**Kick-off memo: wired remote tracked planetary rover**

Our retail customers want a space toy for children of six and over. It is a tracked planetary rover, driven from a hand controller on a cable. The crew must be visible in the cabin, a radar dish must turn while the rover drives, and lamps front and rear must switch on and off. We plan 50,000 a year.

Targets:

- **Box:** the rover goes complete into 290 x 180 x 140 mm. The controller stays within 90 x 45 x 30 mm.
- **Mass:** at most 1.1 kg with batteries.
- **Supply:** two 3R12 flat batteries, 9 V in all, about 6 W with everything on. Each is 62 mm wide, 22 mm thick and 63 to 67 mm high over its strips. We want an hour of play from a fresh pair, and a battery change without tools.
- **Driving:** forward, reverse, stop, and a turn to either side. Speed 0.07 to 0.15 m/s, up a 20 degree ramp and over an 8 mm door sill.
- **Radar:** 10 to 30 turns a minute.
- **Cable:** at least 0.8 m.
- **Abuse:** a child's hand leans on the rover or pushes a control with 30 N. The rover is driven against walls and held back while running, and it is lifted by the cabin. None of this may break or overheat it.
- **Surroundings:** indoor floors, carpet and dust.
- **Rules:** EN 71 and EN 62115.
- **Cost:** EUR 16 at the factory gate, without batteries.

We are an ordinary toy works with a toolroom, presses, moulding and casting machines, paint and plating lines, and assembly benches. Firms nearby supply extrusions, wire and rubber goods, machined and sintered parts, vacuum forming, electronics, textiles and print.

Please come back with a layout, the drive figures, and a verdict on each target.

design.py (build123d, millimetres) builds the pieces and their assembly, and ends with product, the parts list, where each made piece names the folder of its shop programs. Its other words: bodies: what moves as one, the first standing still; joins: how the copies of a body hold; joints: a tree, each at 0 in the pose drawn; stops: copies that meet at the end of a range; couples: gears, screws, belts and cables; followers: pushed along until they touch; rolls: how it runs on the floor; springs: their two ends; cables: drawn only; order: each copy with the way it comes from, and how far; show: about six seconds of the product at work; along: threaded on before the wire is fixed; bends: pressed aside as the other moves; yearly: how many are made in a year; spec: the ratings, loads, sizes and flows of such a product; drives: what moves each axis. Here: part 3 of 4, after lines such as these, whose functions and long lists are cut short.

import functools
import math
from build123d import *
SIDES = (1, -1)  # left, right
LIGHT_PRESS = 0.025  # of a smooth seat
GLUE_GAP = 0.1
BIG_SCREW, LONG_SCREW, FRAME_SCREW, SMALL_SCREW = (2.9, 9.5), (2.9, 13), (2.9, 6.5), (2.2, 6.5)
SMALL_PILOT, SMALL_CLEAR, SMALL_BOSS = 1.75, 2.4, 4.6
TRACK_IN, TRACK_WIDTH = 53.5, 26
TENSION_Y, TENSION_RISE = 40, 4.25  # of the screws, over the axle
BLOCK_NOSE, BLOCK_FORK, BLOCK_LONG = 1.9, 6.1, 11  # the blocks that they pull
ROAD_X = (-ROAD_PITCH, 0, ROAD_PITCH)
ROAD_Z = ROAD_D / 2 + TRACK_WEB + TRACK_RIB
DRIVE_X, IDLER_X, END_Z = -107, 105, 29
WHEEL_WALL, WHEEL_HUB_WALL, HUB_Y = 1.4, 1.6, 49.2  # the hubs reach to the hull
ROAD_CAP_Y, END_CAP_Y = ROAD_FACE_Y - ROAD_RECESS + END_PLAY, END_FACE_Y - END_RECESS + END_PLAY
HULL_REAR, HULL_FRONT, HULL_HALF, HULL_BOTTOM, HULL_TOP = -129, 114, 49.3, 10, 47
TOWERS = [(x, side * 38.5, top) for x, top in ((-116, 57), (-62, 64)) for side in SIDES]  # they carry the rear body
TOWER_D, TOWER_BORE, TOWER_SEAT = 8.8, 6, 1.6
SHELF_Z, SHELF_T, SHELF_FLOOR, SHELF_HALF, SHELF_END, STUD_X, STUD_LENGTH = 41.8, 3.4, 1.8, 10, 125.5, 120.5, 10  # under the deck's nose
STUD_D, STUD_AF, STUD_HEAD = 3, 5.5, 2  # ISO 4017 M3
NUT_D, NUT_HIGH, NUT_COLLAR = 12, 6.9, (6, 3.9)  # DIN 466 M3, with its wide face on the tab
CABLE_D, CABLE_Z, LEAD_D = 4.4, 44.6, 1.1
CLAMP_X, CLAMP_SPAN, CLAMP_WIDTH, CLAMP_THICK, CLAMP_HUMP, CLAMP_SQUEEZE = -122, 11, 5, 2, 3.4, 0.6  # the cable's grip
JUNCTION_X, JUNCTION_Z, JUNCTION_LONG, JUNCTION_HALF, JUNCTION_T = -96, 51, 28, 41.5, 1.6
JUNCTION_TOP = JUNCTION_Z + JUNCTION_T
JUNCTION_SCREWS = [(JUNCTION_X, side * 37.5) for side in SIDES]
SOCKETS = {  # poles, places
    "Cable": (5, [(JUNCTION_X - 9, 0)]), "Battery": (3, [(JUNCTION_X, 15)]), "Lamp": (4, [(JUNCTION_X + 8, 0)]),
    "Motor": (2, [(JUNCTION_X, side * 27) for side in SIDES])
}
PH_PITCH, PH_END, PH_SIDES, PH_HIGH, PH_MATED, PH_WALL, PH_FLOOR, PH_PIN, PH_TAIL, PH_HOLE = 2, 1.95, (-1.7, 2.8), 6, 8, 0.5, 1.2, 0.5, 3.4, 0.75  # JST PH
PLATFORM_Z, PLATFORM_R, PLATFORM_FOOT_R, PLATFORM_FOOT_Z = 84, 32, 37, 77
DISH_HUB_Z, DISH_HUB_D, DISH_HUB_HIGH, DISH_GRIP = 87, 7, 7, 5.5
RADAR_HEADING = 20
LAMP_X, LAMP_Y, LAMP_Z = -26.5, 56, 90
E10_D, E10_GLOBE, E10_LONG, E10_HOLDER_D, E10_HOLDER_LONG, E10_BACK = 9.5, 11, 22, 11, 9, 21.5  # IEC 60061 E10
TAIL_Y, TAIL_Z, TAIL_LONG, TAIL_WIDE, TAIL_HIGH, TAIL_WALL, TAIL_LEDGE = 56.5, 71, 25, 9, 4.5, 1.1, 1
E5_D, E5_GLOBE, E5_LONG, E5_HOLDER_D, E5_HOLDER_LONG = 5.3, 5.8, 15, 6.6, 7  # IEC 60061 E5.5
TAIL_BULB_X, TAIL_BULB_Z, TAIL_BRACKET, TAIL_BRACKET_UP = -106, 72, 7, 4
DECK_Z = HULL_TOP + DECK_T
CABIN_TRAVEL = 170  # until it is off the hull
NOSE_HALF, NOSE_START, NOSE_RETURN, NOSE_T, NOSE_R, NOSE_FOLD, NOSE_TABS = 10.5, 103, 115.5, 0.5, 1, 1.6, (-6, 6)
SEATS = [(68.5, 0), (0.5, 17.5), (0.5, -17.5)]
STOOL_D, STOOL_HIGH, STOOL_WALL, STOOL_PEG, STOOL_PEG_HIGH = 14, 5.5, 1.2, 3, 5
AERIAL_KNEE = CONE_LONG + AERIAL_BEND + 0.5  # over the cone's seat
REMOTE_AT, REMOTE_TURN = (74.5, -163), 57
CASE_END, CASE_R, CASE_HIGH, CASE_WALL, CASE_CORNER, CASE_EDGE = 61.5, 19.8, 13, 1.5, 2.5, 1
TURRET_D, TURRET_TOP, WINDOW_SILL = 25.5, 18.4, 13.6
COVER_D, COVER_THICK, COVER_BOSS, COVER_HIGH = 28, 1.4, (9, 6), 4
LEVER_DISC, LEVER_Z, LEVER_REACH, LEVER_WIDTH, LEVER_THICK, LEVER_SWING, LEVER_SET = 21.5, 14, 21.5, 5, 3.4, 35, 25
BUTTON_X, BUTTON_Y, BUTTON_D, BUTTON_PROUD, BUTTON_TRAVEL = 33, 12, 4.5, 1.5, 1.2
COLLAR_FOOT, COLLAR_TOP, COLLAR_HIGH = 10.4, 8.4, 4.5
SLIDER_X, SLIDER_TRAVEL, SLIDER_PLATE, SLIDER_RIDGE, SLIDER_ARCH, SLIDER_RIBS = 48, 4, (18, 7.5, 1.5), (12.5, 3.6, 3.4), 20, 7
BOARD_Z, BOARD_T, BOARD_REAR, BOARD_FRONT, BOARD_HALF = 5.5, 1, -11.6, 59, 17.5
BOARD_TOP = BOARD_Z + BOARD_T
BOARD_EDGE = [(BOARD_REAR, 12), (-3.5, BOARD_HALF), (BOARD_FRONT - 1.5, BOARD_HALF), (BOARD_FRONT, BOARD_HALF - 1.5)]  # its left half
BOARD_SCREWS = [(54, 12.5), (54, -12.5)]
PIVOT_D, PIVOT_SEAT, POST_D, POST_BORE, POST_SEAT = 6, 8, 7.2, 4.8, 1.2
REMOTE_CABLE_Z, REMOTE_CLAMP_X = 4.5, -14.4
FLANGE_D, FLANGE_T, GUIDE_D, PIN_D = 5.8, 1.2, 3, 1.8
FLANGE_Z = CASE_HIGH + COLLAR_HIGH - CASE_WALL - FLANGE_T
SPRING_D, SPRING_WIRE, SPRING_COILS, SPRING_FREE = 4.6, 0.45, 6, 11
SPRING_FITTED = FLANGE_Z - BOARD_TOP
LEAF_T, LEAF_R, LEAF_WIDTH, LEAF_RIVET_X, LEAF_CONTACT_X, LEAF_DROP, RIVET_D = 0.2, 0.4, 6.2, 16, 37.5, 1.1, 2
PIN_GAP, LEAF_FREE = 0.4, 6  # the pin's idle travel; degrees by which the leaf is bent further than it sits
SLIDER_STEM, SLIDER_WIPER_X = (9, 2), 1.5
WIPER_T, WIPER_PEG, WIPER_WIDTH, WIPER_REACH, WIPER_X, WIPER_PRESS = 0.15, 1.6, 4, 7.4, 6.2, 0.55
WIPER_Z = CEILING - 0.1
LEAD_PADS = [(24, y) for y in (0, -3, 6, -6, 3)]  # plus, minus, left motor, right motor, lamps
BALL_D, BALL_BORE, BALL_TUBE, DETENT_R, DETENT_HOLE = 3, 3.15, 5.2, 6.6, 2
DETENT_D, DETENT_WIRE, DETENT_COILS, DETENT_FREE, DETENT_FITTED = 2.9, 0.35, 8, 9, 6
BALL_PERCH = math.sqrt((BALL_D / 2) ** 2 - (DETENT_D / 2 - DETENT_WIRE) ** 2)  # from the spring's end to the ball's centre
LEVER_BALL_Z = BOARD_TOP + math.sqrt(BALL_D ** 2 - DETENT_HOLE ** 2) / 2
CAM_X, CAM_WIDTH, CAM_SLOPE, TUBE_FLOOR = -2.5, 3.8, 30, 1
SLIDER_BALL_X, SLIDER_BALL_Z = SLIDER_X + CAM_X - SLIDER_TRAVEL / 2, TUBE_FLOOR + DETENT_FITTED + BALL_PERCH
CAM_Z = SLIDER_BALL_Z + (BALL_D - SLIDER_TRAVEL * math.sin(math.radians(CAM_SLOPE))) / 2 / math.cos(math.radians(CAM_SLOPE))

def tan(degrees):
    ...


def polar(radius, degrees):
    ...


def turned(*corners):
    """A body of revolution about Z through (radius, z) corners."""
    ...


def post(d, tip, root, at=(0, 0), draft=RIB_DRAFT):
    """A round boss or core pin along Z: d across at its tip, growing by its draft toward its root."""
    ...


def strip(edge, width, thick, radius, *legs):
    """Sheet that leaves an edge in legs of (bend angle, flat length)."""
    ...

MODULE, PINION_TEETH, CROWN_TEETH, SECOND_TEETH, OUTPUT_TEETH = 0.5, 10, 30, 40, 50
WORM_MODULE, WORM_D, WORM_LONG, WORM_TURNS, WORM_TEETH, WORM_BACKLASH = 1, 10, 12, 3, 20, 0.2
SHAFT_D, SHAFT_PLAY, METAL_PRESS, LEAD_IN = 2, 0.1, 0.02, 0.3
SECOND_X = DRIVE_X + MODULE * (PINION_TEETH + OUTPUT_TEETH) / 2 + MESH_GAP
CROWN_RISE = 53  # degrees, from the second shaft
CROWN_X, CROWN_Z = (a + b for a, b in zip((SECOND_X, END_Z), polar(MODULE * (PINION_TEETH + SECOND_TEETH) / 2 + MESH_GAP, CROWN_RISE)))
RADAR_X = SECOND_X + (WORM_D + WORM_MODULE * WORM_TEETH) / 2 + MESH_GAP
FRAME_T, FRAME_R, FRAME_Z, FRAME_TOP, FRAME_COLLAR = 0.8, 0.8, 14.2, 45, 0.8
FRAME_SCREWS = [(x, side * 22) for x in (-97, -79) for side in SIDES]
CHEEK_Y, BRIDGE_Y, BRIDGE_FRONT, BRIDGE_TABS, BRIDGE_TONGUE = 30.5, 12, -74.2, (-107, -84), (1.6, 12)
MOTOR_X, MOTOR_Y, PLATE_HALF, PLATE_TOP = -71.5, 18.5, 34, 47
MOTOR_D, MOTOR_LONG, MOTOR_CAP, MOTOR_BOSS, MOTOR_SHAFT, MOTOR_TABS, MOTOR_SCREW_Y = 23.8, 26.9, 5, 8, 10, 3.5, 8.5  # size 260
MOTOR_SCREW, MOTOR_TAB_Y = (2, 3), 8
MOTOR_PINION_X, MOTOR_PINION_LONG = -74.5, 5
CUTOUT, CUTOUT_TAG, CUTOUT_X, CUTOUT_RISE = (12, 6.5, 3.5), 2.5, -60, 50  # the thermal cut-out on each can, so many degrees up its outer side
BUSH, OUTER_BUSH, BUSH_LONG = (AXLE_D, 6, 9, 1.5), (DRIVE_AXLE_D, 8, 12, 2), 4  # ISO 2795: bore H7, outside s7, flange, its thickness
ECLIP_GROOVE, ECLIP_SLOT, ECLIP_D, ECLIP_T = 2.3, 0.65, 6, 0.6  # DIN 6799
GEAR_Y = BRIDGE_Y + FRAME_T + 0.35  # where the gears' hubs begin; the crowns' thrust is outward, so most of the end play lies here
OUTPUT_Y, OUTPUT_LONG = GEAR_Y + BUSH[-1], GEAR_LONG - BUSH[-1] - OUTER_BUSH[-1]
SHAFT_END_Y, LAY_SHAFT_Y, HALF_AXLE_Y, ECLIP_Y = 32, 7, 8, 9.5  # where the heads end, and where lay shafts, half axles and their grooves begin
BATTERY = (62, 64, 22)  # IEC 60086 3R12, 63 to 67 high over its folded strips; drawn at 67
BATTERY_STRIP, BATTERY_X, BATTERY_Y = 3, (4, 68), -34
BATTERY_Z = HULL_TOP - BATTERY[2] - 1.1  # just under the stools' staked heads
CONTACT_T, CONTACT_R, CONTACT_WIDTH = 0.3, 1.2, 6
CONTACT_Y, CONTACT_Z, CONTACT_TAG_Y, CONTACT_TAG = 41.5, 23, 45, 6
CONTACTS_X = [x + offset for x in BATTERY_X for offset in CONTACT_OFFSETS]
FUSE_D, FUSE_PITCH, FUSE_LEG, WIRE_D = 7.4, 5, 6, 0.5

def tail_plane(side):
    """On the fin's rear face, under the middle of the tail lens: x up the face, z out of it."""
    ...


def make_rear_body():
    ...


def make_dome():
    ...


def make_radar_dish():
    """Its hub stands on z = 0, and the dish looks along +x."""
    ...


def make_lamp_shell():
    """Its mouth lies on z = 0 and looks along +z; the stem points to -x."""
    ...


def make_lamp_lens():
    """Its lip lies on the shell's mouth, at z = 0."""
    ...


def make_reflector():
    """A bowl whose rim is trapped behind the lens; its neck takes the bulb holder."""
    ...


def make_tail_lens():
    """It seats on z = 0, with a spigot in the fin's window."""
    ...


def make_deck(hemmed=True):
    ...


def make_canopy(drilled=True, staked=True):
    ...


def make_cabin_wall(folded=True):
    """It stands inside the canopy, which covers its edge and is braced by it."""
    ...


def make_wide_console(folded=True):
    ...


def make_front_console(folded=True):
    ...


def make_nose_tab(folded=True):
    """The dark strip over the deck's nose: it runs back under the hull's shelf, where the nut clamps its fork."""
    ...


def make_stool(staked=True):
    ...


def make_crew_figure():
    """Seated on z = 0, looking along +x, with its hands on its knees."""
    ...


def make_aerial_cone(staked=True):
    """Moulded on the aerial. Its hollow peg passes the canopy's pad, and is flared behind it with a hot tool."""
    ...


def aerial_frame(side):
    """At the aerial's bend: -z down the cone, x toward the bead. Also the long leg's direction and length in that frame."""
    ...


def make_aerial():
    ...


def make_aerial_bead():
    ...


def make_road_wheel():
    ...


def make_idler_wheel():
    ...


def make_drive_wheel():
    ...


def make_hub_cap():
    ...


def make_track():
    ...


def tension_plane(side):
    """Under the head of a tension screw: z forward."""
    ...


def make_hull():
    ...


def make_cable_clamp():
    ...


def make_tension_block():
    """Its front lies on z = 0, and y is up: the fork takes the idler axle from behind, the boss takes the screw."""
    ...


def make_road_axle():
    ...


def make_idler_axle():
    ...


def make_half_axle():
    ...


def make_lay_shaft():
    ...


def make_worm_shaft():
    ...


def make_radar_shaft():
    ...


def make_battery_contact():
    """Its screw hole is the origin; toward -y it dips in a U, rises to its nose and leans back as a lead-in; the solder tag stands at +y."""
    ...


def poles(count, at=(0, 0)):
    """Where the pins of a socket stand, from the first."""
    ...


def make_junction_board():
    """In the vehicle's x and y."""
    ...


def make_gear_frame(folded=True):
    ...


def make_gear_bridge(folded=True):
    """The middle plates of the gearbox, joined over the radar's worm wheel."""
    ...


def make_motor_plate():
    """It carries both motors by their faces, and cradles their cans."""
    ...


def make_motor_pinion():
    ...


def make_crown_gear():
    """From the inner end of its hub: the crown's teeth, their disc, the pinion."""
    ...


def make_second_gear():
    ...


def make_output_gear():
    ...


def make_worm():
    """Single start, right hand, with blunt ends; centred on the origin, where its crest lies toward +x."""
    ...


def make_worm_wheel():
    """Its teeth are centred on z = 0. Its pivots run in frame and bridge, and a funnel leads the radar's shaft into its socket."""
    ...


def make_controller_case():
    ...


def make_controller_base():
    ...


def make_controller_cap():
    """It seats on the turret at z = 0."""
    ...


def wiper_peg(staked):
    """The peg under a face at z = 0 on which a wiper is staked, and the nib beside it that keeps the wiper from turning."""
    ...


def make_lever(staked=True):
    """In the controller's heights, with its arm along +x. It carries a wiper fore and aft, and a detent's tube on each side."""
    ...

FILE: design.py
def make_slider(staked=True):
    """Its plate lies on z = 0; under its stem hang the wiper's peg and the detent's cam."""
    (length, width, thick), (ridge, broad, high) = SLIDER_PLATE, SLIDER_RIDGE
    centre, pitch = thick + high - SLIDER_ARCH, math.degrees(1.5 / SLIDER_ARCH)
    under, tip, half = WIPER_Z - CASE_HIGH, CAM_Z - CASE_HIGH, CAM_WIDTH / 2
    with BuildPart() as slider:
        with BuildSketch():
            RectangleRounded(length, width, 0.8)
        extrude(amount=thick, taper=8)
        with BuildPart() as grip:
            with BuildSketch(Plane.XY.offset(thick)):
                Rectangle(ridge + 1, broad + 0.4)
            extrude(amount=high + 1, taper=6)
            with Locations((0, 0, centre)):
                Cylinder(SLIDER_ARCH, width, rotation=(90, 0, 0), mode=Mode.INTERSECT)
            fillet(grip.edges().filter_by(lambda edge: min(v.Z for v in edge.vertices()) > thick + 1), 1)
        with BuildSketch(Plane.XZ), Locations((0, centre)), PolarLocations(SLIDER_ARCH + 0.1, SLIDER_RIBS, 90 - pitch * (SLIDER_RIBS - 1) / 2, pitch * SLIDER_RIBS):
            Rectangle(0.7, 0.7, rotation=45)
        extrude(amount=broad, both=True, mode=Mode.SUBTRACT)
        with BuildSketch():
            Rectangle(*SLIDER_STEM)
        extrude(amount=under)
        with Locations((SLIDER_WIPER_X, 0, under)):
            add(wiper_peg(staked))
        with BuildSketch(Plane.XZ), Locations((CAM_X, 0)):
            Polygon((-half, under), (-half, tip + half * tan(CAM_SLOPE)), (0, tip), (half, tip + half * tan(CAM_SLOPE)), (half, under), align=None)
        extrude(amount=SLIDER_STEM[1] / 2 - 0.05, both=True)
    return slider.part


def make_button():
    """In the controller's heights: knob, flange, the spring's guide, and the pin that opens the leaf."""
    top, shoulder, end = CASE_HIGH + COLLAR_HIGH + BUTTON_PROUD, BOARD_TOP + BUTTON_TRAVEL, BOARD_Z - LEAF_DROP + PIN_GAP
    with BuildPart() as button:
        add(post(BUTTON_D - 0.1, top, FLANGE_Z + FLANGE_T))
        fillet(button.edges().sort_by(Axis.Z)[-1], 1)
        add(post(FLANGE_D, FLANGE_Z + FLANGE_T, FLANGE_Z, draft=0))
        add(post(GUIDE_D, shoulder, FLANGE_Z))
        add(post(PIN_D - 0.1, end, shoulder))
    return button.part


def coil_spring(d, wire, length):
    return turned((d / 2 - wire, 0), (d / 2, 0), (d / 2, length), (d / 2 - wire, length))


def make_button_spring():
    return coil_spring(SPRING_D, SPRING_WIRE, SPRING_FITTED)


def make_detent_spring():
    return coil_spring(DETENT_D, DETENT_WIRE, DETENT_FITTED)


def make_wiper():
    """A bow that hangs under z = 0 and bridges two pads with its ends; drawn a little into the board."""
    flat, slope, curl = 1.8, 48, 76
    outer, sine, cosine = LEAF_R + WIPER_T, math.sin(math.radians(slope)), math.cos(math.radians(slope))
    leg = (WIPER_Z - BOARD_TOP + WIPER_PRESS - WIPER_T - (LEAF_R + outer) * (1 - cosine)) / sine
    with BuildPart() as wiper:
        for side in SIDES:
            add(strip(Plane((0, 0, 0), (0, side, 0), (0, 0, -1)), WIPER_WIDTH, WIPER_T, LEAF_R, (0, flat), (slope, leg), (-curl, 0.8)))
        Hole((WIPER_PEG + 0.1) / 2, 1)
    return wiper.part


def make_button_leaf():
    """Riveted under the board at the origin; its free end is sprung up against a pad."""
    foot, ramp = LEAF_WIDTH / 2, 45
    sine = math.sin(math.radians(ramp))
    jog = 2 * LEAF_R + LEAF_T
    slant = (LEAF_DROP - jog * (1 - sine)) / sine
    run = LEAF_CONTACT_X - LEAF_RIVET_X - foot - 2 * (slant + jog) * sine
    with BuildPart() as leaf:
        add(strip(
            Plane((-foot, 0, 0), (1, 0, 0), (0, 0, -1)), LEAF_WIDTH, LEAF_T, LEAF_R, (0, 2 * foot), (ramp, slant), (-ramp, run), (-ramp, slant), (2 * ramp, 0.8)
        ))
        Hole((RIVET_D + 0.1) / 2, 1)
    return leaf.part


BOARD_HOLES = [((0, 0), PIVOT_D + 0.3), *((at, SMALL_CLEAR) for at in BOARD_SCREWS), *(((BUTTON_X, side * BUTTON_Y), PIN_D + 0.4) for side in SIDES)]
BOARD_HOLES += [(polar(DETENT_R, side * 90 + way * LEVER_SET), DETENT_HOLE) for side in SIDES for way in (-1, 0, 1)] + [((SLIDER_BALL_X, 0), BALL_TUBE + 0.4)]
BOARD_OUTLINE = BOARD_EDGE + [(x, -y) for x, y in BOARD_EDGE[::-1]]
RIVETS = [(LEAF_RIVET_X, side * BUTTON_Y) for side in SIDES]


def make_contact_board():
    with BuildPart() as board:
        with BuildSketch():
            Polygon(*BOARD_OUTLINE[::-1], align=None)
            for at, d in BOARD_HOLES + [(at, RIVET_D + 0.1) for at in RIVETS]:
                with Locations(at):
                    Circle(d / 2, mode=Mode.SUBTRACT)
        extrude(amount=BOARD_T)
    return board.part


# ---------------------------------------------------------------- bought parts


def make_screw(size, head=None, pointed=True):
    """A pan head screw with a cross recess."""
    d, length = size
    across, high = head or (1.9 * d, 0.83 * d)
    tip = [(0.1 * d, -length), (d / 2, 0.8 * d - length)] if pointed else [(0.38 * d, -length), (d / 2, 0.12 * d - length)]
    with BuildPart() as screw:
        add(turned((0, -length), *tip, (d / 2, 0), (across / 2, 0), (across / 2, 0.55 * high), (0.44 * across, 0.8 * high), (0.3 * across, high), (0, high)))
        with BuildSketch(Plane.XY.offset(high)):
            Rectangle(d, 0.22 * d)
            Rectangle(0.22 * d, d)
        extrude(amount=-0.5 * high, mode=Mode.SUBTRACT)
    return screw.part


def make_stud():
    with BuildPart() as bolt:
        with BuildSketch():
            RegularPolygon(STUD_AF / 2, 6, major_radius=False)
        extrude(amount=STUD_HEAD)
        add(turned((0, 0), (0, -STUD_LENGTH), (STUD_D / 2 - 0.35, -STUD_LENGTH), (STUD_D / 2, 0.35 - STUD_LENGTH), (STUD_D / 2, 0)))
    return bolt.part


def make_knurled_nut():
    collar, step = NUT_COLLAR
    return turned((STUD_D / 2, 0), (collar / 2, 0), (collar / 2, step), (NUT_D / 2, step), (NUT_D / 2, NUT_HIGH), (STUD_D / 2, NUT_HIGH))


def make_rivet():
    grip = BOARD_T + LEAF_T
    return turned((0, 1.2), (1.2, 0.8), (1.75, 0), (RIVET_D / 2, 0), (RIVET_D / 2, -grip), (1.75, -grip), (1.2, -grip - 0.8), (0, -grip - 1.2))


def make_bush(bore, outside, flange, thick):
    end, seat = thick - BUSH_LONG, (outside + LIGHT_PRESS) / 2
    with BuildPart() as bush:
        add(turned((bore / 2, end), (seat, end), (seat, 0), (flange / 2, 0), (flange / 2, thick), (bore / 2, thick)))
        rims = bush.edges().filter_by(GeomType.CIRCLE).group_by(Axis.Z)
        chamfer(rims[0] + rims[-1], 0.2)
    return bush.part


def make_axle_clip():
    """Open toward -x."""
    with BuildPart() as clip:
        with BuildSketch():
            Circle(ECLIP_D / 2)
            Circle(ECLIP_GROOVE / 2, mode=Mode.SUBTRACT)
            Rectangle(ECLIP_D, 0.85 * ECLIP_GROOVE, align=(Align.MAX, Align.CENTER), mode=Mode.SUBTRACT)
        extrude(amount=ECLIP_T)
    return clip.part


def make_detent_ball():
    with BuildPart() as ball:
        Sphere(BALL_D / 2)
    return ball.part


def shroud(count, inset):
    """The plan of a socket, or of the room in it."""
    with BuildSketch() as plan:
        with Locations((sum(PH_SIDES) / 2, 0)):
            Rectangle(PH_SIDES[1] - PH_SIDES[0] - 2 * inset, (count - 1) * PH_PITCH + 2 * (PH_END - inset))
    return plan.sketch


def make_socket(count):
    """It stands on z = 0, with its pins along y; the slot in its wall takes the plug's key."""
    with BuildPart() as socket:
        extrude(shroud(count, 0), PH_HIGH)
        extrude(Pos(0, 0, PH_FLOOR) * shroud(count, PH_WALL), PH_HIGH, mode=Mode.SUBTRACT)
        with Locations((PH_SIDES[0], 0, 2 * PH_FLOOR)):
            Box(3 * PH_WALL, (count - 1) * PH_PITCH - 1, PH_HIGH, align=(Align.CENTER, Align.CENTER, Align.MIN), mode=Mode.SUBTRACT)
        add([post(PH_PIN, -PH_TAIL, PH_HIGH - 1, at, 0) for at in poles(count)])
    return socket.part


def make_plug(count):
    """As it sits in its socket, which grips it."""
    with BuildPart() as plug:
        extrude(Pos(0, 0, PH_FLOOR) * shroud(count, PH_WALL - METAL_PRESS / 2), PH_HIGH - PH_FLOOR)
        extrude(Pos(0, 0, PH_HIGH) * shroud(count, 0), PH_MATED - PH_HIGH)
        with Locations((PH_SIDES[0], 0, PH_HIGH)):
            Box(2 * PH_WALL, (count - 1) * PH_PITCH - 1.2, PH_HIGH / 2, align=(Align.MIN, Align.CENTER, Align.MAX))
        add([post(PH_PIN, PH_FLOOR, PH_HIGH - 0.8, at, 0) for at in poles(count)], mode=Mode.SUBTRACT)
    return plug.part


def make_motor():
    """Its face lies on z = 0, the can at -z; screws and terminals lie along x."""
    can = MOTOR_LONG - MOTOR_CAP
    with BuildPart() as motor:
        add(post(MOTOR_D, 0, -can, draft=0))
        fillet(motor.edges().sort_by(Axis.Z)[-1], 0.9)
        add(post(MOTOR_D - 1, -can, -MOTOR_LONG, draft=0))  # brush cap
        add(post(MOTOR_BOSS, 2, -MOTOR_LONG - 1.5, draft=0))  # bearings
        with Locations((0, 0, -MOTOR_LONG)), GridLocations(2 * MOTOR_TAB_Y, 0, 2, 1):
            Box(0.4, 2.4, MOTOR_TABS, align=(Align.CENTER, Align.CENTER, Align.MAX))
        with Locations((0, 0, -can + 7)), GridLocations(0, MOTOR_D, 1, 2):  # the magnets' stop is lanced in the can
            Box(3, 1, 8, mode=Mode.SUBTRACT)
        with GridLocations(2 * MOTOR_SCREW_Y, 0, 2, 1):
            Hole(MOTOR_SCREW[0] / 2, 3)
        add(post(SHAFT_D + 0.04, 2, -10, draft=0), mode=Mode.SUBTRACT)
    return motor.part


def make_motor_shaft():
    """Its end is knurled, and stands that much over the shaft's size."""
    r, knurl = SHAFT_D / 2, (SHAFT_D + METAL_PRESS) / 2
    return turned((0, -9.9), (r, -9.9), (r, 2.4), (knurl, 2.8), (knurl, MOTOR_SHAFT - 0.2), (r - 0.2, MOTOR_SHAFT), (0, MOTOR_SHAFT))


def make_battery():
    """It lies on z = 0 with its bottom on y = 0; the short strip, at -x, is plus."""
    width, deep, thick = BATTERY
    with BuildPart() as battery:
        with BuildSketch(Plane.XZ), Locations((0, thick / 2)):
            RectangleRounded(width, thick, thick / 2 - 1)
        extrude(amount=-deep)
        for way, length in ((-1, 14), (1, 24)):
            with BuildSketch(Plane.XY.offset(thick / 2)):
                root, top = way * (width / 2 - 4), deep + BATTERY_STRIP
                Polygon(
                    (root, deep), (root - way * 2, top), (root - way * length, top), (root - way * length, top - 0.4), (root - way * 2.3, top - 0.4),
                    (root - way * 0.6, deep), align=None
                )
            extrude(amount=3.5, both=True)
    return battery.part


def bulb(base, globe, length):
    """A miniature screw bulb: its foot contact is the origin."""
    cap = length - globe - 1
    with BuildPart() as lamp:
        add(turned((0, 0), (base / 6, 0), (base / 2, base / 5), (base / 2, cap + 1), (0.8 * base / 2, cap + globe / 4), (0, cap + globe / 4)))
        with Locations((0, 0, length - globe / 2)):
            Sphere(globe / 2)
    return lamp.part


def bulb_holder(base, outer, length):
    """A screw shell from z = 0, with two solder tags behind its floor."""
    with BuildPart() as holder:
        add(turned((0, 0), (0, -1.2), (outer / 2, -1.2), (outer / 2, length - 1.2), (base / 2, length - 1.2), (base / 2, 0)))
        with Locations((0, 0, -1.2)), GridLocations(0, outer * 0.45, 1, 2):
            Box(2, 0.4, 2, align=(Align.CENTER, Align.CENTER, Align.MAX))
    return holder.part


def make_tail_holder():
    with BuildPart() as holder:
        add(bulb_holder(E5_D, E5_HOLDER_D, E5_HOLDER_LONG))
        with BuildSketch(Plane.YZ.offset(TAIL_BRACKET_UP)):  # its bracket
            with Locations((0, -TAIL_BRACKET / 2 + 0.5)):
                SlotOverall(TAIL_BRACKET + 6, 5, rotation=90)
            with Locations((0, -TAIL_BRACKET)):
                Circle(SMALL_CLEAR / 2, mode=Mode.SUBTRACT)
        extrude(amount=-0.9)
    return holder.part


def disc_part(d, thick, legs):
    """A dipped disc on Plane.XZ with wire legs from (x, z) to (x, z)."""
    with BuildPart() as part:
        Cylinder(d / 2, thick, rotation=(90, 0, 0))
        fillet(part.edges().filter_by(GeomType.CIRCLE), 0.4 * thick)
        for a, b in legs:
            start, way = Vector(a[0], 0, a[1]), Vector(b[0] - a[0], 0, b[1] - a[1])
            add(Solid.make_cylinder(WIRE_D / 2, way.length, Plane(start, z_dir=way)))
    return part.part


def make_fuse():
    return disc_part(FUSE_D, 3, [((x, 0), (x, -FUSE_D / 2 - FUSE_LEG)) for x in (-FUSE_PITCH / 2, FUSE_PITCH / 2)])


def make_capacitor():
    return disc_part(4.6, 1.8, [((way * 0.8, -1), (way * (MOTOR_TAB_Y + 1), -1)) for way in SIDES])


def make_motor_cutout():
    """It lies on z = 0, with a solder tag at each end."""
    length, width, high = CUTOUT
    with BuildPart() as cutout:
        Box(length, width, high, align=(Align.CENTER, Align.CENTER, Align.MIN))
        with Locations((0, 0, high / 2)):
            Box(length + 2 * CUTOUT_TAG, 2, 0.4)
    return cutout.part


# ---------------------------------------------------------------- places


def on_axle(x, y, z, side, phase=0):
    """A piece whose z runs outward along an axle; phase turns its x up from the vehicle's x."""
    return Location(Plane((x, side * y, z), (polar(1, phase)[0], 0, polar(1, phase)[1]), (0, side, 0)))


def in_mesh(phase, teeth, other, direction):
    """Phase of a gear of `other` teeth that stands in `direction` from one at `phase`."""
    return direction + 180 + 180 / other - (phase - direction) * teeth / other


def lamp_place(side):
    return Location(Plane((LAMP_X, side * LAMP_Y, LAMP_Z), (0, 0, 1), (1, 0, 0)))


def tail_bulb_place(side):
    return Location(Plane((TAIL_BULB_X, side * TAIL_Y, TAIL_BULB_Z), (0, 0, 1), (-1, 0, 0)))


def motor_place(side):
    return Location(Plane((MOTOR_X, side * MOTOR_Y, CROWN_Z), (0, 1, 0), (-1, 0, 0)))


def cutout_place(side):
    y, z = polar((MOTOR_D + GLUE_GAP) / 2, CUTOUT_RISE)
    return Location(Plane((CUTOUT_X, side * (MOTOR_Y + y), CROWN_Z + z), (1, 0, 0), (0, side * y, z)))


def bead_place(side):
    frame, way, length = aerial_frame(side)
    return Location(frame) * Location(Plane(way * length, z_dir=way))


CROWN_PHASE = 0  # a tooth points at the motor
SECOND_PHASE = in_mesh(CROWN_PHASE, PINION_TEETH, SECOND_TEETH, CROWN_RISE + 180)
OUTPUT_PHASE = in_mesh(SECOND_PHASE, PINION_TEETH, OUTPUT_TEETH, 180)
REMOTE = Pos(*REMOTE_AT) * Rot(0, 0, REMOTE_TURN)
LEVER = REMOTE * Rot(0, 0, LEVER_SET)
UNDER = Rot(180, 0, 0)

ROAD_WHEELS = [(x, side) for side in SIDES for x in ROAD_X]
CLAMPS = [Pos(CLAMP_X, 0, CABLE_Z + CABLE_D / 2 - CLAMP_SQUEEZE), REMOTE * Pos(REMOTE_CLAMP_X, 0, REMOTE_CABLE_Z + CABLE_D / 2 - CLAMP_SQUEEZE)]
FUSE_Y, FUSE_Z = CONTACT_TAG_Y - CONTACT_T - WIRE_D / 2, CONTACT_Z + 2.5 + FUSE_LEG + FUSE_D / 2
FUSES_X = [x - FUSE_PITCH / 2 - 2.4 for x in (CONTACTS_X[0], CONTACTS_X[-1])]
TERMINAL_X = MOTOR_X + MOTOR_LONG + MOTOR_TABS - 0.8
RADAR_PHASE = Rot(0, 0, 180 / WORM_TEETH)
DETENTS = [  # where each ball lies, and where its spring begins
    *((LEVER * Pos(0, side * DETENT_R, LEVER_BALL_Z), Pos(0, 0, BALL_PERCH)) for side in SIDES),
    (REMOTE * Pos(SLIDER_BALL_X, 0, SLIDER_BALL_Z), Pos(0, 0, -BALL_PERCH) * UNDER)
]

if __name__ == "__main__":
    road_wheel, hub_cap, track, contact = make_road_wheel(), make_hub_cap(), make_track(), make_battery_contact()
    big_screw, small_screw, lay_shaft, wiper = make_screw(BIG_SCREW), make_screw(SMALL_SCREW), make_lay_shaft(), make_wiper()

    def copies(piece, places):
        return [place * piece for place in places]

    def on_board(make, kind):
        count, places = SOCKETS[kind]
        return copies(make(count), [Pos(x, y, JUNCTION_TOP) for x, y in places])

    assembly = Compound(children=[
        Location() * make_hull(),  # Hull-1
        *copies(make_road_axle(), [on_axle(x, 0, ROAD_Z, 1) for x in ROAD_X]),  # Road axle
        on_axle(IDLER_X, 0, END_Z, 1) * make_idler_axle(),  # Idler axle-1
        *copies(make_tension_block(), [Location(Plane((IDLER_X + BLOCK_NOSE, side * TENSION_Y, END_Z), (0, -1, 0), (-1, 0, 0))) for side in SIDES]),  # Tension block
        *copies(make_screw(LONG_SCREW), [Location(tension_plane(side)) for side in SIDES]),  # Tension screw
        *copies(road_wheel, [on_axle(x, HUB_Y, ROAD_Z, side) for x, side in ROAD_WHEELS]),  # Road wheel
        *copies(make_idler_wheel(), [on_axle(IDLER_X, HUB_Y, END_Z, side) for side in SIDES]),  # Idler wheel
        *copies(make_drive_wheel(), [on_axle(DRIVE_X, HUB_Y, END_Z, side) for side in SIDES]),  # Drive wheel
        *copies(hub_cap, [on_axle(x, ROAD_CAP_Y, ROAD_Z, side) for x, side in ROAD_WHEELS]),  # Hub cap
        *copies(hub_cap, [on_axle(x, END_CAP_Y, END_Z, side) for x in (IDLER_X, DRIVE_X) for side in SIDES]),  # Hub cap
        *copies(track, [Location(Plane.XZ.offset(-side * (TRACK_IN + TRACK_WIDTH / 2))) for side in SIDES]),  # Track
        Location() * make_gear_frame(),  # Gear frame-1
        Location() * make_gear_bridge(),  # Gear bridge-1
        Location() * make_motor_plate(),  # Motor plate-1
        *copies(make_bush(*BUSH), [on_axle(DRIVE_X, BRIDGE_Y + FRAME_T, END_Z, side) for side in SIDES]),  # Bush
        *copies(make_bush(*OUTER_BUSH), [on_axle(DRIVE_X, CHEEK_Y, END_Z, side) * UNDER for side in SIDES]),  # Outer bush
        *copies(make_half_axle(), [on_axle(DRIVE_X, 0, END_Z, side, OUTPUT_PHASE) for side in SIDES]),  # Half axle
        *copies(make_axle_clip(), [on_axle(DRIVE_X, ECLIP_Y + (ECLIP_SLOT - ECLIP_T) / 2, END_Z, side, 90) for side in SIDES]),  # Axle clip
        *copies(make_output_gear(), [on_axle(DRIVE_X, OUTPUT_Y, END_Z, side, OUTPUT_PHASE) for side in SIDES]),  # Output gear
        *copies(make_second_gear(), [on_axle(SECOND_X, GEAR_Y, END_Z, side, SECOND_PHASE) for side in SIDES]),  # Second gear
        *copies(make_crown_gear(), [on_axle(CROWN_X, GEAR_Y, CROWN_Z, side, CROWN_PHASE) for side in SIDES]),  # Crown gear
        *copies(lay_shaft, [on_axle(CROWN_X, 0, CROWN_Z, side) for side in SIDES]),  # Lay shaft
        on_axle(SECOND_X, 0, END_Z, -1) * lay_shaft,  # Lay shaft-3
        on_axle(SECOND_X, 0, END_Z, 1) * make_worm_shaft(),  # Worm shaft-1
        on_axle(SECOND_X, 0, END_Z, 1) * make_worm(),  # Worm-1
        Pos(RADAR_X, 0, END_Z) * RADAR_PHASE * make_worm_wheel(),  # Worm wheel-1
        Pos(RADAR_X, 0, 0) * RADAR_PHASE * make_radar_shaft(),  # Radar shaft-1
        *copies(make_motor(), map(motor_place, SIDES)),  # Motor
        *copies(make_motor_shaft(), map(motor_place, SIDES)),  # Motor shaft
        *copies(make_motor_pinion(), [motor_place(side) * Pos(0, 0, MOTOR_X - MOTOR_PINION_X) * Rot(0, 0, 180 / PINION_TEETH) for side in SIDES]),  # Motor pinion
        *copies(make_screw(MOTOR_SCREW, (4, 1.6), False), [motor_place(side) * Pos(way * MOTOR_SCREW_Y, 0, FRAME_T) for side in SIDES for way in SIDES]),  # Motor screw
        *copies(make_capacitor(), [Pos(TERMINAL_X, side * MOTOR_Y, CROWN_Z + 2.2 + WIRE_D / 2) * Rot(0, 0, 90) for side in SIDES]),  # Capacitor
        *copies(make_screw(FRAME_SCREW), [Pos(x, y, FRAME_Z - TOWER_SEAT) * UNDER for x, y in FRAME_SCREWS]),  # Frame screw
        *copies(contact, [Pos(x, CONTACT_Y, CONTACT_Z) for x in CONTACTS_X]),  # Battery contact
        *copies(make_fuse(), [Pos(x, FUSE_Y, FUSE_Z) for x in FUSES_X]),  # Fuse
        *copies(make_battery(), [Pos(x, BATTERY_Y, BATTERY_Z) for x in BATTERY_X]),  # Battery
        *copies(make_cable_clamp(), CLAMPS),  # Cable clamp
        *copies(small_screw, [clamp * Pos(0, side * CLAMP_SPAN / 2, CLAMP_THICK) for clamp in CLAMPS for side in SIDES]),  # Small screw
        Pos(STUD_X, 0, SHELF_Z + SHELF_FLOOR) * make_stud(),  # Cabin stud-1
        Pos(STUD_X, 0, SHELF_Z - NOSE_T - NUT_HIGH) * make_knurled_nut(),  # Cabin nut-1
        Location() * make_rear_body(),  # Rear body-1
        *copies(big_screw, [Pos(x, y, top - TOWER_SEAT) * UNDER for x, y, top in TOWERS]),  # Body screw
        Pos(RADAR_X, 0, PLATFORM_Z) * make_dome(),  # Dome-1
        Pos(RADAR_X, 0, DISH_HUB_Z) * Rot(0, 0, RADAR_HEADING) * make_radar_dish(),  # Radar dish-1
        *copies(make_lamp_shell(), map(lamp_place, SIDES)),  # Lamp shell
        *copies(make_reflector(), map(lamp_place, SIDES)),  # Reflector
        *copies(make_lamp_lens(), map(lamp_place, SIDES)),  # Lamp lens
        *copies(bulb_holder(E10_D, E10_HOLDER_D, E10_HOLDER_LONG), [lamp_place(side) * Pos(0, 0, -E10_BACK) for side in SIDES]),  # Searchlight holder
        *copies(bulb(E10_D, E10_GLOBE, E10_LONG), [lamp_place(side) * Pos(0, 0, -E10_BACK) for side in SIDES]),  # Searchlight bulb
        *copies(make_tail_lens(), [Location(tail_plane(side)) for side in SIDES]),  # Tail lens
        *copies(make_tail_holder(), map(tail_bulb_place, SIDES)),  # Tail lamp holder
        *copies(bulb(E5_D, E5_GLOBE, E5_LONG), map(tail_bulb_place, SIDES)),  # Tail bulb
        *copies(small_screw, [Pos(TAIL_BULB_X + TAIL_BRACKET, side * TAIL_Y, TAIL_BULB_Z + TAIL_BRACKET_UP - 0.9) * UNDER for side in SIDES]),  # Small screw
        Location() * make_deck(),  # Deck-1
        Location() * make_nose_tab(),  # Nose tab-1
        Location() * make_cabin_wall(),  # Cabin wall-1
        Location() * make_wide_console(),  # Wide console-1
        Location() * make_front_console(),  # Front console-1
        *copies(make_stool(), [Pos(x, y, DECK_Z) for x, y in SEATS]),  # Stool
        *copies(make_crew_figure(), [Pos(x, y, DECK_Z + STOOL_HIGH) for x, y in SEATS]),  # Crew figure
        Location() * make_canopy(),  # Canopy-1
        *copies(make_aerial_cone(), [Location(aerial_frame(side)[0].offset(-AERIAL_KNEE)) for side in SIDES]),  # Aerial cone
        *copies(make_aerial(), [Location(aerial_frame(side)[0]) for side in SIDES]),  # Aerial
        *copies(make_aerial_bead(), map(bead_place, SIDES)),  # Aerial bead
        REMOTE * make_controller_case(),  # Controller case-1
        REMOTE * make_controller_base(),  # Controller base-1
        REMOTE * Pos(0, 0, TURRET_TOP) * make_controller_cap(),  # Controller cap-1
        REMOTE * Pos(0, 0, TURRET_TOP + COVER_HIGH) * make_screw(LONG_SCREW),  # Cap screw-1
        *copies(small_screw, [REMOTE * Pos(x, y, BOARD_Z - POST_SEAT) * UNDER for x, y in BOARD_SCREWS]),  # Small screw
        REMOTE * Pos(0, 0, BOARD_Z) * make_contact_board(),  # Contact board-1
        *copies(make_button_leaf(), [REMOTE * Pos(x, y, BOARD_Z) for x, y in RIVETS]),  # Button leaf
        *copies(make_rivet(), [REMOTE * Pos(x, y, BOARD_TOP) for x, y in RIVETS]),  # Leaf rivet
        *copies(make_button(), [REMOTE * Pos(BUTTON_X, side * BUTTON_Y) for side in SIDES]),  # Button
        *copies(make_button_spring(), [REMOTE * Pos(BUTTON_X, side * BUTTON_Y, BOARD_TOP) for side in SIDES]),  # Button spring
        LEVER * make_lever(),  # Lever-1
        REMOTE * Pos(SLIDER_X, 0, CASE_HIGH) * make_slider(),  # Slider-1
        *copies(wiper, [LEVER * Pos(WIPER_X, 0, WIPER_Z), REMOTE * Pos(SLIDER_X + SLIDER_WIPER_X, 0, WIPER_Z), LEVER * Pos(-WIPER_X, 0, WIPER_Z)]),  # Wiper
        *copies(make_detent_ball(), [ball for ball, _ in DETENTS]),  # Detent ball
        *copies(make_detent_spring(), [ball * perch for ball, perch in DETENTS]),  # Detent spring
        *copies(small_screw, [Pos(x, CONTACT_Y, CONTACT_Z + CONTACT_T) for x in CONTACTS_X]),  # Small screw
        Pos(0, 0, JUNCTION_Z) * make_junction_board(),  # Junction board-1
        *copies(small_screw, [Pos(x, y, JUNCTION_TOP) for x, y in JUNCTION_SCREWS]),  # Small screw
        *copies(make_motor_cutout(), map(cutout_place, SIDES)),  # Motor cutout
        *on_board(make_socket, "Cable"),  # Cable socket
        *on_board(make_socket, "Battery"),  # Battery socket
        *on_board(make_socket, "Lamp"),  # Lamp socket
        *on_board(make_socket, "Motor"),  # Motor socket
        *on_board(make_plug, "Cable"),  # Cable plug
        *on_board(make_plug, "Battery"),  # Battery plug
        *on_board(make_plug, "Lamp"),  # Lamp plug
        *on_board(make_plug, "Motor"),  # Motor plug
    ])


# ---------------------------------------------------------------- the product


def made(name, material, finish, **more):
    return {name: {"folder": name.lower().replace(" ", "_"), "material": material, "finish": finish, **more}}


def thread(male, d, pitch, start, end, at=(0, 0)):
    return {"male": male, "d": d, "pitch": pitch, "from": [*at, start], "to": [*at, end]}


def named(name, *numbers):
    return [f"{name}-{n}" for n in numbers]


def point(place, x=0, y=0, z=0):
    return list((place * Pos(x, y, z)).position)


RED, WHITE, BLACK = "#ee2f45 plastic", "#f4efdc plastic", "#1c1c1f plastic"
WIRE, PRESSING, BRONZE = "cold-heading steel C10C", "steel DC01", "phosphor bronze"
BRASS_WIRE = "brass C260"  # the light shafts run greased in the steel plates
MOTOR = "small brushed DC motor 260, 4.5 V, 6500 rpm, tapped face, knurled shaft"

PIECES = {
    **made("Hull", "HIPS", BLACK),
    **made("Road axle", WIRE, "zinc steel"),
    **made("Idler axle", WIRE, "zinc steel"),
    **made("Tension block", "ABS", BLACK),
    **made("Road wheel", "HIPS", WHITE),
    **made("Idler wheel", "HIPS", WHITE),
    **made("Drive wheel", "HIPS", WHITE),
    **made("Hub cap", "LDPE", "#cf2630 plastic"),
    **made("Track", "rubber NR", "black rubber"),
    **made("Gear frame", "galvanised steel DX51D", "zinc steel", set=True),
    **made("Gear bridge", "galvanised steel DX51D", "zinc steel", set=True),
    **made("Motor plate", "galvanised steel DX51D", "zinc steel"),
    **made("Half axle", WIRE, "zinc steel"),
    **made("Lay shaft", BRASS_WIRE, "brass"),
    **made("Worm shaft", BRASS_WIRE, "brass"),
    **made("Radar shaft", BRASS_WIRE, "brass"),
    **made("Output gear", "sintered steel", "steel"),
    **made("Second gear", "acetal (POM)", "white plastic"),
    **made("Crown gear", "acetal (POM)", "white plastic"),
    **made("Motor pinion", "brass C360", "brass"),
    **made("Worm", "acetal (POM)", "white plastic"),
    **made("Worm wheel", "PA6", "#e6dcc0 plastic"),
    **made("Battery contact", "spring steel", "nickel", flexible=True),
    **made("Cable clamp", "ABS", BLACK),
    **made("Junction board", "FR4", "green"),
    **made("Rear body", "HIPS", RED),
    **made("Dome", "PS", "clear"),
    **made("Radar dish", "HIPS", "white plastic"),
    **made("Lamp shell", "HIPS", WHITE),
    **made("Reflector", "ABS", "chrome"),
    **made("Lamp lens", "PS", "clear"),
    **made("Tail lens", "PS", "#c4141c plastic"),
    **made("Deck", PRESSING, "#f7dc14 paint", set=True),
    **made("Nose tab", PRESSING, "#33333a paint", set=True),
    **made("Cabin wall", PRESSING, "#f2cf1c paint", set=True),
    **made("Wide console", PRESSING, "#ea5230 paint", set=True),
    **made("Front console", PRESSING, "#ea5230 paint", set=True),
    **made("Stool", "HIPS", WHITE, set=True),
    **made("Crew figure", "HIPS", "#f5506e plastic"),
    **made("Canopy", "PS", "clear", set=True),
    **made("Aerial cone", "HDPE", "white plastic", set=True),
    **made("Aerial", "spring steel", "blackened steel"),
    **made("Aerial bead", "HDPE", "white plastic"),
    **made("Controller case", "HIPS", WHITE),
    **made("Controller base", "HIPS", WHITE),
    **made("Controller cap", "HIPS", WHITE),
    **made("Lever", "ABS", RED, set=True),
    **made("Slider", "HIPS", RED, set=True),
    **made("Button", "HIPS", RED),
    **made("Button spring", "spring steel", "steel"),
    **made("Detent spring", "spring steel", "steel"),
    **made("Button leaf", BRONZE, "bronze", flexible=True),
    **made("Wiper", BRONZE, "bronze", flexible=True),
    **made("Contact board", "FR4", "green"),
    "Motor": {
        "bought": MOTOR, "material": "steel", "finish": "zinc steel", "grams": 29,
        "threads": [thread(False, MOTOR_SCREW[0], 0.4, 0, -3, (way * MOTOR_SCREW_Y, 0)) for way in SIDES]
    },
    "Motor shaft": {"bought": MOTOR, "material": "steel", "finish": "steel", "grams": 0.5},
    "Bush": {
        "bought": "flanged sintered bush 3 x 6 x 4, flange 9 x 1.5", "material": "sintered bronze SINT-A50, oil-soaked",
        "finish": "bronze, brass-coloured", "grams": 0.91
    },
    "Outer bush": {
        "bought": "flanged sintered bush 4 x 8 x 4, flange 12 x 2", "material": "sintered bronze SINT-A50, oil-soaked",
        "finish": "bronze, brass-coloured", "grams": 1.85
    },
    "Battery": {"bought": "flat battery 3R12 zinc carbon, 4.5 V, 2 Ah", "material": "zinc", "finish": "#2b4f9e paint", "grams": 110},
    "Fuse": {"bought": "resettable fuse, radial, 1.1 A 30 V", "material": "epoxy", "finish": "#d9a520 plastic", "grams": 0.4},
    "Motor cutout": {
        "bought": "bimetal thermal cut-out 12 x 6.5 x 3.5 with solder tags, self-resetting, 2 A, opening temperature by test", "material": "steel",
        "finish": "zinc steel", "grams": 1
    },
    **{
        f"{kind} {part}": {"bought": f"JST PH {name}, {count} poles, 2 A 100 V", "material": "PA6", "finish": "white plastic", "grams": round(0.06 * count, 2)}
        for kind, (count, _) in SOCKETS.items() for part, name in (("socket", f"upright socket B{count}B-PH-K"), ("plug", f"crimp plug PHR-{count}"))
    },
    "Capacitor": {"bought": "ceramic disc capacitor 100 nF 50 V", "material": "ceramic", "finish": "#c8702a plastic", "grams": 0.2},
    "Searchlight bulb": {
        "bought": "miniature bulb E10, 4.8 V 0.15 A", "material": "glass", "finish": "clear", "grams": 1.5,
        "threads": [thread(True, E10_D, 1.81, 2, E10_HOLDER_LONG)]
    },
    "Searchlight holder": {
        "bought": "bulb holder E10 with solder tags", "material": "brass", "finish": "nickel", "grams": 1.5,
        "threads": [thread(False, E10_D, 1.81, 0, E10_HOLDER_LONG - 1.2)]
    },
    "Tail bulb": {
        "bought": "miniature bulb E5.5, 4.8 V 0.15 A", "material": "glass", "finish": "clear", "grams": 0.5,
        "threads": [thread(True, E5_D, 1, 1.1, E5_HOLDER_LONG)]
    },
    "Tail lamp holder": {
        "bought": "bulb holder E5.5 with bracket and solder tags", "material": "brass", "finish": "nickel", "grams": 1,
        "threads": [thread(False, E5_D, 1, 0, E5_HOLDER_LONG - 1.2)]
    },
    "Motor screw": {"bought": "ISO7045 M2x3"},  # as short as the motor asks, and set with locking varnish
    "Frame screw": {"bought": "TAPPING 2.9x6.5"},
    "Body screw": {"bought": "TAPPING 2.9x9.5"},
    "Cap screw": {"bought": "TAPPING 2.9x13", "finish": "blackened steel"},
    "Tension screw": {"bought": "TAPPING 2.9x13", "finish": "blackened steel"},
    "Axle clip": {"bought": "DIN6799 2.3"},
    "Detent ball": {"bought": "BALL 3"},
    "Small screw": {"bought": "TAPPING 2.2x6.5"},
    "Cabin stud": {"bought": "ISO4017 M3x10"},
    "Cabin nut": {"bought": "DIN466 M3"},
    "Leaf rivet": {"bought": "RIVET 2x1.2", "finish": "copper"},
}

X, Y, Z = [1, 0, 0], [0, 1, 0], [0, 0, 1]
BACK, RIGHT, DOWN = [-1, 0, 0], [0, -1, 0], [0, 0, -1]
HANDS = [(1, "left", 1), (2, "right", -1)]  # copy number, name, side
REMOTE_X = [*polar(1, REMOTE_TURN), 0]
RATIO = CROWN_TEETH * SECOND_TEETH * OUTPUT_TEETH / PINION_TEETH ** 3  # 60
MOTOR_RPM, MOTOR_TORQUE, MOTOR_STALL, MOTOR_OHMS, IDLE_AMPS, EFFICIENCY = 6500, 0.0012, 0.007, 3, 0.15, 0.65
VOLTS, SUPPLY_OHMS = 4.5, 1.7  # battery 1.2, fuse and thermal cut-out 0.2, cable 0.3
TORQUE_PER_AMP = MOTOR_STALL / (VOLTS / MOTOR_OHMS - IDLE_AMPS)
RATED_AMPS, STALL_AMPS = IDLE_AMPS + MOTOR_TORQUE / TORQUE_PER_AMP, VOLTS / (MOTOR_OHMS + SUPPLY_OHMS)  # 0.38 and 0.96
RATED_RPM = MOTOR_RPM * (VOLTS - RATED_AMPS * (MOTOR_OHMS + SUPPLY_OHMS)) / (VOLTS - IDLE_AMPS * MOTOR_OHMS)

bodies = {"chassis": ["Hull-1"], "radar": ["Worm wheel-1", "Radar shaft-1", "Radar dish-1"]}
joints, couples, drives, stops, springs, followers = [], [], [], [], [], []
joins = [
    ["Worm-1", "Worm shaft-1", "press"], ["Radar dish-1", "Radar shaft-1", "press"], ["Gear bridge-1", "Gear frame-1", "stake"],
    ["Gear frame-1", "Motor plate-1", "stake"], ["Cabin stud-1", "Hull-1", "press"], ["Dome-1", "Rear body-1", "snap"], ["Fuse-1", "Battery contact-1", "solder"],
    ["Fuse-2", "Battery contact-4", "solder"], ["Canopy-1", "Deck-1", "stake"], ["Lever-1", "Wiper-1", "stake"], ["Slider-1", "Wiper-2", "stake"],
    ["Lever-1", "Wiper-3", "stake"]
]
sockets, plugs = ([f"{kind} {part}-{k + 1}" for kind, (_, places) in SOCKETS.items() for k in range(len(places))] for part in ("socket", "plug"))
joins += [[part, "Junction board-1", "solder"] for part in sockets] + [[plug, socket, "press"] for plug, socket in zip(plugs, sockets)]
joins += [[f"{tin}-1", "Deck-1", "stake"] for tin in ("Nose tab", "Cabin wall", "Wide console", "Front console")]
for n in (1, 2, 3):
    joins += [[f"Road axle-{n}", "Hull-1", "press"], [f"Hub cap-{n}", f"Road axle-{n}", "press"], [f"Hub cap-{n + 3}", f"Road axle-{n}", "press"],
              [f"Stool-{n}", "Deck-1", "stake"], [f"Crew figure-{n}", f"Stool-{n}", "glue"]]


def hinge(name, at, axis, *copies, **more):
    bodies[name] = list(copies)
    joints.append({"name": name, "type": "hinge", "on": "chassis", "moves": name, "at": list(at), "axis": axis, **more})


for n, hand, side in HANDS:
    second_shaft = "Worm shaft-1" if side > 0 else "Lay shaft-3"
    hinge(f"{hand} track", (DRIVE_X, side * HUB_Y, END_Z), Y, f"Half axle-{n}", f"Axle clip-{n}", f"Output gear-{n}", f"Drive wheel-{n}", f"Hub cap-{n + 8}")
    hinge(f"{hand} second shaft", (SECOND_X, side * MOTOR_Y, END_Z), Y, second_shaft, f"Second gear-{n}", *["Worm-1"] * (side > 0))
    hinge(f"{hand} crown shaft", (CROWN_X, side * MOTOR_Y, CROWN_Z), Y, f"Lay shaft-{n}", f"Crown gear-{n}")
    hinge(f"{hand} rotor", (MOTOR_X, side * MOTOR_Y, CROWN_Z), X, f"Motor shaft-{n}", f"Motor pinion-{n}")
    couples += [
        {
            "follows": f"{hand} second shaft", "drive": f"{hand} track", "ratio": -OUTPUT_TEETH / PINION_TEETH,
            "between": [f"Second gear-{n}", f"Output gear-{n}"]
        },
        {
            "follows": f"{hand} crown shaft", "drive": f"{hand} second shaft", "ratio": -SECOND_TEETH / PINION_TEETH,
            "between": [f"Crown gear-{n}", f"Second gear-{n}"]
        },
        {
            "follows": f"{hand} rotor", "drive": f"{hand} crown shaft", "ratio": -side * CROWN_TEETH / PINION_TEETH,
            "between": [f"Motor pinion-{n}", f"Crown gear-{n}"]
        }
    ]
    free = [(f"{hand} idler", IDLER_X, END_Z, f"Idler wheel-{n}")] + [
        (f"{hand} road wheel {k}", x, ROAD_Z, f"Road wheel-{3 * n - 3 + k}") for k, x in enumerate(ROAD_X, 1)
    ]
    for name, x, z, wheel in free:
        hinge(name, (x, side * TRACK_IN, z), Y, wheel)
        couples.append({"follows": name, "drive": f"{hand} track", "between": [wheel, f"Drive wheel-{n}"], "belt": f"Track-{n}"})
    drives.append({
        "joint": f"{hand} track", "by": [f"Motor-{n}", f"Motor shaft-{n}"], "rated": round(MOTOR_TORQUE * RATIO * EFFICIENCY, 3),
        "peak": round((STALL_AMPS - IDLE_AMPS) * TORQUE_PER_AMP * RATIO * EFFICIENCY, 2), "speed": round(RATED_RPM * 6 / RATIO, -1)
    })
    bodies[f"{hand} button"] = [f"Button-{n}"]
    seats = [point(REMOTE, BUTTON_X, side * BUTTON_Y, z) for z in (BOARD_TOP, FLANGE_Z)]
    springs.append({"copy": f"Button spring-{n}", "from": ["chassis", seats[0]], "to": [f"{hand} button", seats[1]]})
    joints.append({
        "name": f"{hand} button", "type": "slide", "on": "chassis", "moves": f"{hand} button", "at": point(REMOTE, BUTTON_X, side * BUTTON_Y, CASE_HIGH),
        "axis": DOWN, "range": [0, BUTTON_TRAVEL]
    })
    stops += [
        {"joint": f"{hand} button", "at": 0, "between": [f"Button-{n}", "Controller case-1"]},
        {"joint": f"{hand} button", "at": BUTTON_TRAVEL, "between": [f"Button-{n}", "Contact board-1"]}
    ]
    joins += [
        [f"Bush-{n}", "Gear bridge-1", "press"], [f"Outer bush-{n}", "Gear frame-1", "press"], [f"Axle clip-{n}", f"Half axle-{n}", "snap"],
        [f"Drive wheel-{n}", f"Half axle-{n}", "press"], [f"Hub cap-{n + 8}", f"Half axle-{n}", "press"], [f"Hub cap-{n + 6}", "Idler axle-1", "press"],
        [f"Second gear-{n}", second_shaft, "press"], [f"Crown gear-{n}", f"Lay shaft-{n}", "press"], [f"Motor pinion-{n}", f"Motor shaft-{n}", "press"],
        [f"Capacitor-{n}", f"Motor-{n}", "solder"], [f"Motor cutout-{n}", f"Motor-{n}", "glue"],
        [f"Lamp shell-{n}", "Rear body-1", "glue"], [f"Lamp lens-{n}", f"Lamp shell-{n}", "snap"],
        [f"Searchlight holder-{n}", f"Reflector-{n}", "glue"], [f"Tail lens-{n}", "Rear body-1", "glue"], [f"Aerial cone-{n}", "Canopy-1", "stake"],
        [f"Aerial cone-{n}", f"Aerial-{n}", "overmould"], [f"Aerial bead-{n}", f"Aerial-{n}", "overmould"]
    ]
hinge("radar", (RADAR_X, 0, END_Z), Z, *bodies["radar"])
couples.append({"follows": "radar", "drive": "left second shaft", "ratio": 1 / WORM_TEETH, "between": ["Worm wheel-1", "Worm-1"]})
hinge(
    "lever", point(REMOTE, z=LEVER_Z), Z, "Lever-1", "Wiper-1", "Wiper-3", range=[-LEVER_SWING - LEVER_SET, LEVER_SWING - LEVER_SET],
    holds_by=["Detent ball-1", "Contact board-1"]
)
bodies["slider"] = ["Slider-1", "Wiper-2"]
bodies["cabin nut"] = ["Cabin nut-1"]
bodies["cabin"] = [
    "Deck-1", "Nose tab-1", "Cabin wall-1", "Wide console-1", "Front console-1", "Canopy-1", *named("Stool", 1, 2, 3), *named("Crew figure", 1, 2, 3),
    *named("Aerial cone", 1, 2), *named("Aerial", 1, 2), *named("Aerial bead", 1, 2)
]
joints += [
    {
        "name": "lamp slider", "type": "slide", "on": "chassis", "moves": "slider", "at": point(REMOTE, SLIDER_X, 0, CASE_HIGH), "axis": REMOTE_X,
        "range": [-SLIDER_TRAVEL, 0], "holds_by": ["Detent ball-3", "Slider-1"]
    },
    {
        "name": "cabin nut", "type": "screw", "on": "chassis", "moves": "cabin nut", "at": [STUD_X, 0, SHELF_Z], "axis": DOWN, "pitch": 0.5,
        "range": [0, 16 * 360], "comes_out": True
    },
    {
        "name": "cabin", "type": "slide", "on": "chassis", "moves": "cabin", "at": [0, 0, DECK_Z], "axis": X, "range": [0, CABIN_TRAVEL],
        "after": {"cabin nut": 720}, "comes_out": True, "holds_by": ["Cabin nut-1", "Nose tab-1"]
    }
]
for n, (ball, perch) in enumerate(DETENTS, 1):
    name, (carrier, cam, way) = f"detent {n}", ("lever", "Contact board-1", Z) if n < 3 else ("chassis", "Slider-1", DOWN)
    bodies[name] = [f"Detent ball-{n}"]
    joints.append({"name": name, "type": "slide", "on": carrier, "moves": name, "at": point(ball), "axis": way, "range": [0, 1]})
    followers.append({"joint": name, "between": [f"Detent ball-{n}", cam], "toward": -1})
    springs.append({"copy": f"Detent spring-{n}", "from": [carrier, point(ball * perch, z=DETENT_FITTED)], "to": [name, point(ball * perch)]})
stops += [{"joint": "lever", "at": way * LEVER_SWING - LEVER_SET, "between": ["Lever-1", "Controller case-1"]} for way in SIDES]
stops += [{"joint": "lamp slider", "at": end, "between": ["Slider-1", "Controller case-1"]} for end in (-SLIDER_TRAVEL, 0)]
stops += [{"joint": "cabin", "at": 0, "between": ["Nose tab-1", "Cabin stud-1"]}, {"joint": "cabin nut", "at": 0, "between": ["Cabin nut-1", "Nose tab-1"]}]


def lead(colour, *points, d=LEAD_D):
    legs = [(Vector(*b) - Vector(*a)).normalized() for a, b in zip(points, points[1:])]
    ways = [(before + after).normalized() for before, after in zip(legs[:1] + legs, legs + legs[-1:])]
    return {"d": d, "finish": f"{colour} plastic", "through": [["chassis", list(p), list(way)] for p, way in zip(points, ways)]}


def pole(kind, k, place=0, up=0):
    """Where a lead leaves its plug, or `up` above it."""
    count, places = SOCKETS[kind]
    return *poles(count, places[place])[k], JUNCTION_TOP + PH_MATED + up


# Supply: two 3R12 batteries in series give +4.5 V and -4.5 V about their junction, 0.7 A each running and 1.3 A at most, each through a 1.1 A resettable
# fuse, to the battery plug (minus, junction, plus)
# Cable: five cores of 0.14 mm2 (2 A), to the cable plug (right motor, lamps, minus, left motor, plus)
# Motors (0.38 A rated, 0.96 A stalled): each runs from one battery. The lever's two wipers give plus to one motor and minus to the other, nothing within
# LEVER_OFF of the middle, or the reverse; the crowns face each other, so both tracks run the same way. Each button's leaf breaks the core of one motor.
# Each motor has a plug (junction, feed), 100 nF across it, and a thermal cut-out on its can, in the outer of its two leads
# Lamps (0.3 A at 9 V): the slider's wiper joins plus to the lamp core; on each side searchlight and tail bulb lie in series, back to minus.
# Their leads lie in a loop over the junction board: the rear body lifts 40 mm, with radar and dome, and is unplugged for the tail bulbs
LYING, CROSSING, CABLE_END, REMOTE_END = CABLE_D / 2, 1.5 * CABLE_D + 0.2, CLAMP_X + 5, REMOTE_CLAMP_X + CLAMP_WIDTH / 2
TAG_Y, TAG_Z = CONTACT_TAG_Y - CONTACT_T - LEAD_D / 2, CONTACT_Z + CONTACT_TAG - 1.5
cables = [lead(
    "#efe6d2", (CABLE_END, 0, CABLE_Z), (HULL_REAR, 0, CABLE_Z), (HULL_REAR - 8, 0, CABLE_Z), (-165, -13, 43), (-184, -47, 35), (-205, -77, 17),
    (-213, -104, 6), (-194, -123, LYING), (-158, -138, LYING), (-124, -141, LYING), (-99, -133, LYING), (-81, -116, LYING), (-79, -98, LYING),
    (-88, -82, LYING), (-106, -76, LYING), (-124, -82, LYING), (-131, -99, 4), (-124, -126, CROSSING), (-113, -149, CROSSING), (-97, -168, 3),
    (-68, -182, LYING), (-40, -186, LYING), (-10, -183, LYING), (10, -174, LYING), (23, -160, LYING), (27, -141, LYING), (16, -122, LYING), (-3, -111, LYING),
    (-25, -109, LYING), (-44, -116, LYING), (-55, -130, LYING), (-51, -149, 4), (-33, -169, CROSSING), (-12, -184, CROSSING), (14, -191, CROSSING),
    (36, -191, 4.5), (52, -189.5, REMOTE_CABLE_Z), *(point(REMOTE, x, 0, REMOTE_CABLE_Z) for x in (-CASE_R - 2.5, -CASE_R + 2, REMOTE_END)), d=CABLE_D
)]
for colour, k, (x, y) in zip(("red", "black", "blue", "green", "yellow"), (4, 2, 3, 0, 1), LEAD_PADS):
    lane = math.copysign(PIVOT_SEAT / 2 + 0.8, y) + 0.4 * y  # past the lever's pivot
    route = [(REMOTE_END, lane / 8, REMOTE_CABLE_Z), (-5.5, 0.65 * lane, 3.2), (0, lane, 2.6), (10, (lane + y) / 2, 2.6), (x - 4, y, 3), (x, y, BOARD_Z - 0.1)]
    x, y, z = pole("Cable", k)
    cables += [
        lead(colour, *(point(REMOTE, *p) for p in route)),
        lead(colour, (CABLE_END, y / 3, CABLE_Z), (x - 8.5, y / 2, 48.5), (x - 8, y, z), (x - 4, y, z + 5), (x, y, z + 1.5), (x, y, z))
    ]

for colour, k, end, z in (("red", 2, FUSES_X[0], 38), ("black", 0, FUSES_X[1], 43), ("white", 1, CONTACTS_X[1], 40.5)):
    leg = end - 1.5 if colour == "white" else end - FUSE_PITCH / 2 - (WIRE_D + LEAD_D) / 2
    x, y, top = pole("Battery", k)
    cables.append(lead(
        colour, (x, y, top), (x, y, top + 1.5), (x + 4, y + 1, top + 6), (-81, y + 5, top + 5), (-76, y + 20, z + 15), (-71, 44, z + 5), (-62, 45.2, z),
        (-48, 45, z), (-38, 44.5, z), *[(-20, 45, z + 1.5)] * (end > 0), *[(10, 45, z), (45, 44.5, z - 2)] * (end > CONTACTS_X[1]), (leg - 6, FUSE_Y, 32),
        (leg, TAG_Y if colour == "white" else FUSE_Y, TAG_Z)
    ))
cables.append(lead(
    "white", (CONTACTS_X[1] + 1.5, TAG_Y, TAG_Z), (CONTACTS_X[1] + 6, TAG_Y - 0.5, 32), (CONTACTS_X[2] - 6, TAG_Y - 0.5, 32), (CONTACTS_X[2] - 1.5, TAG_Y, TAG_Z)
))
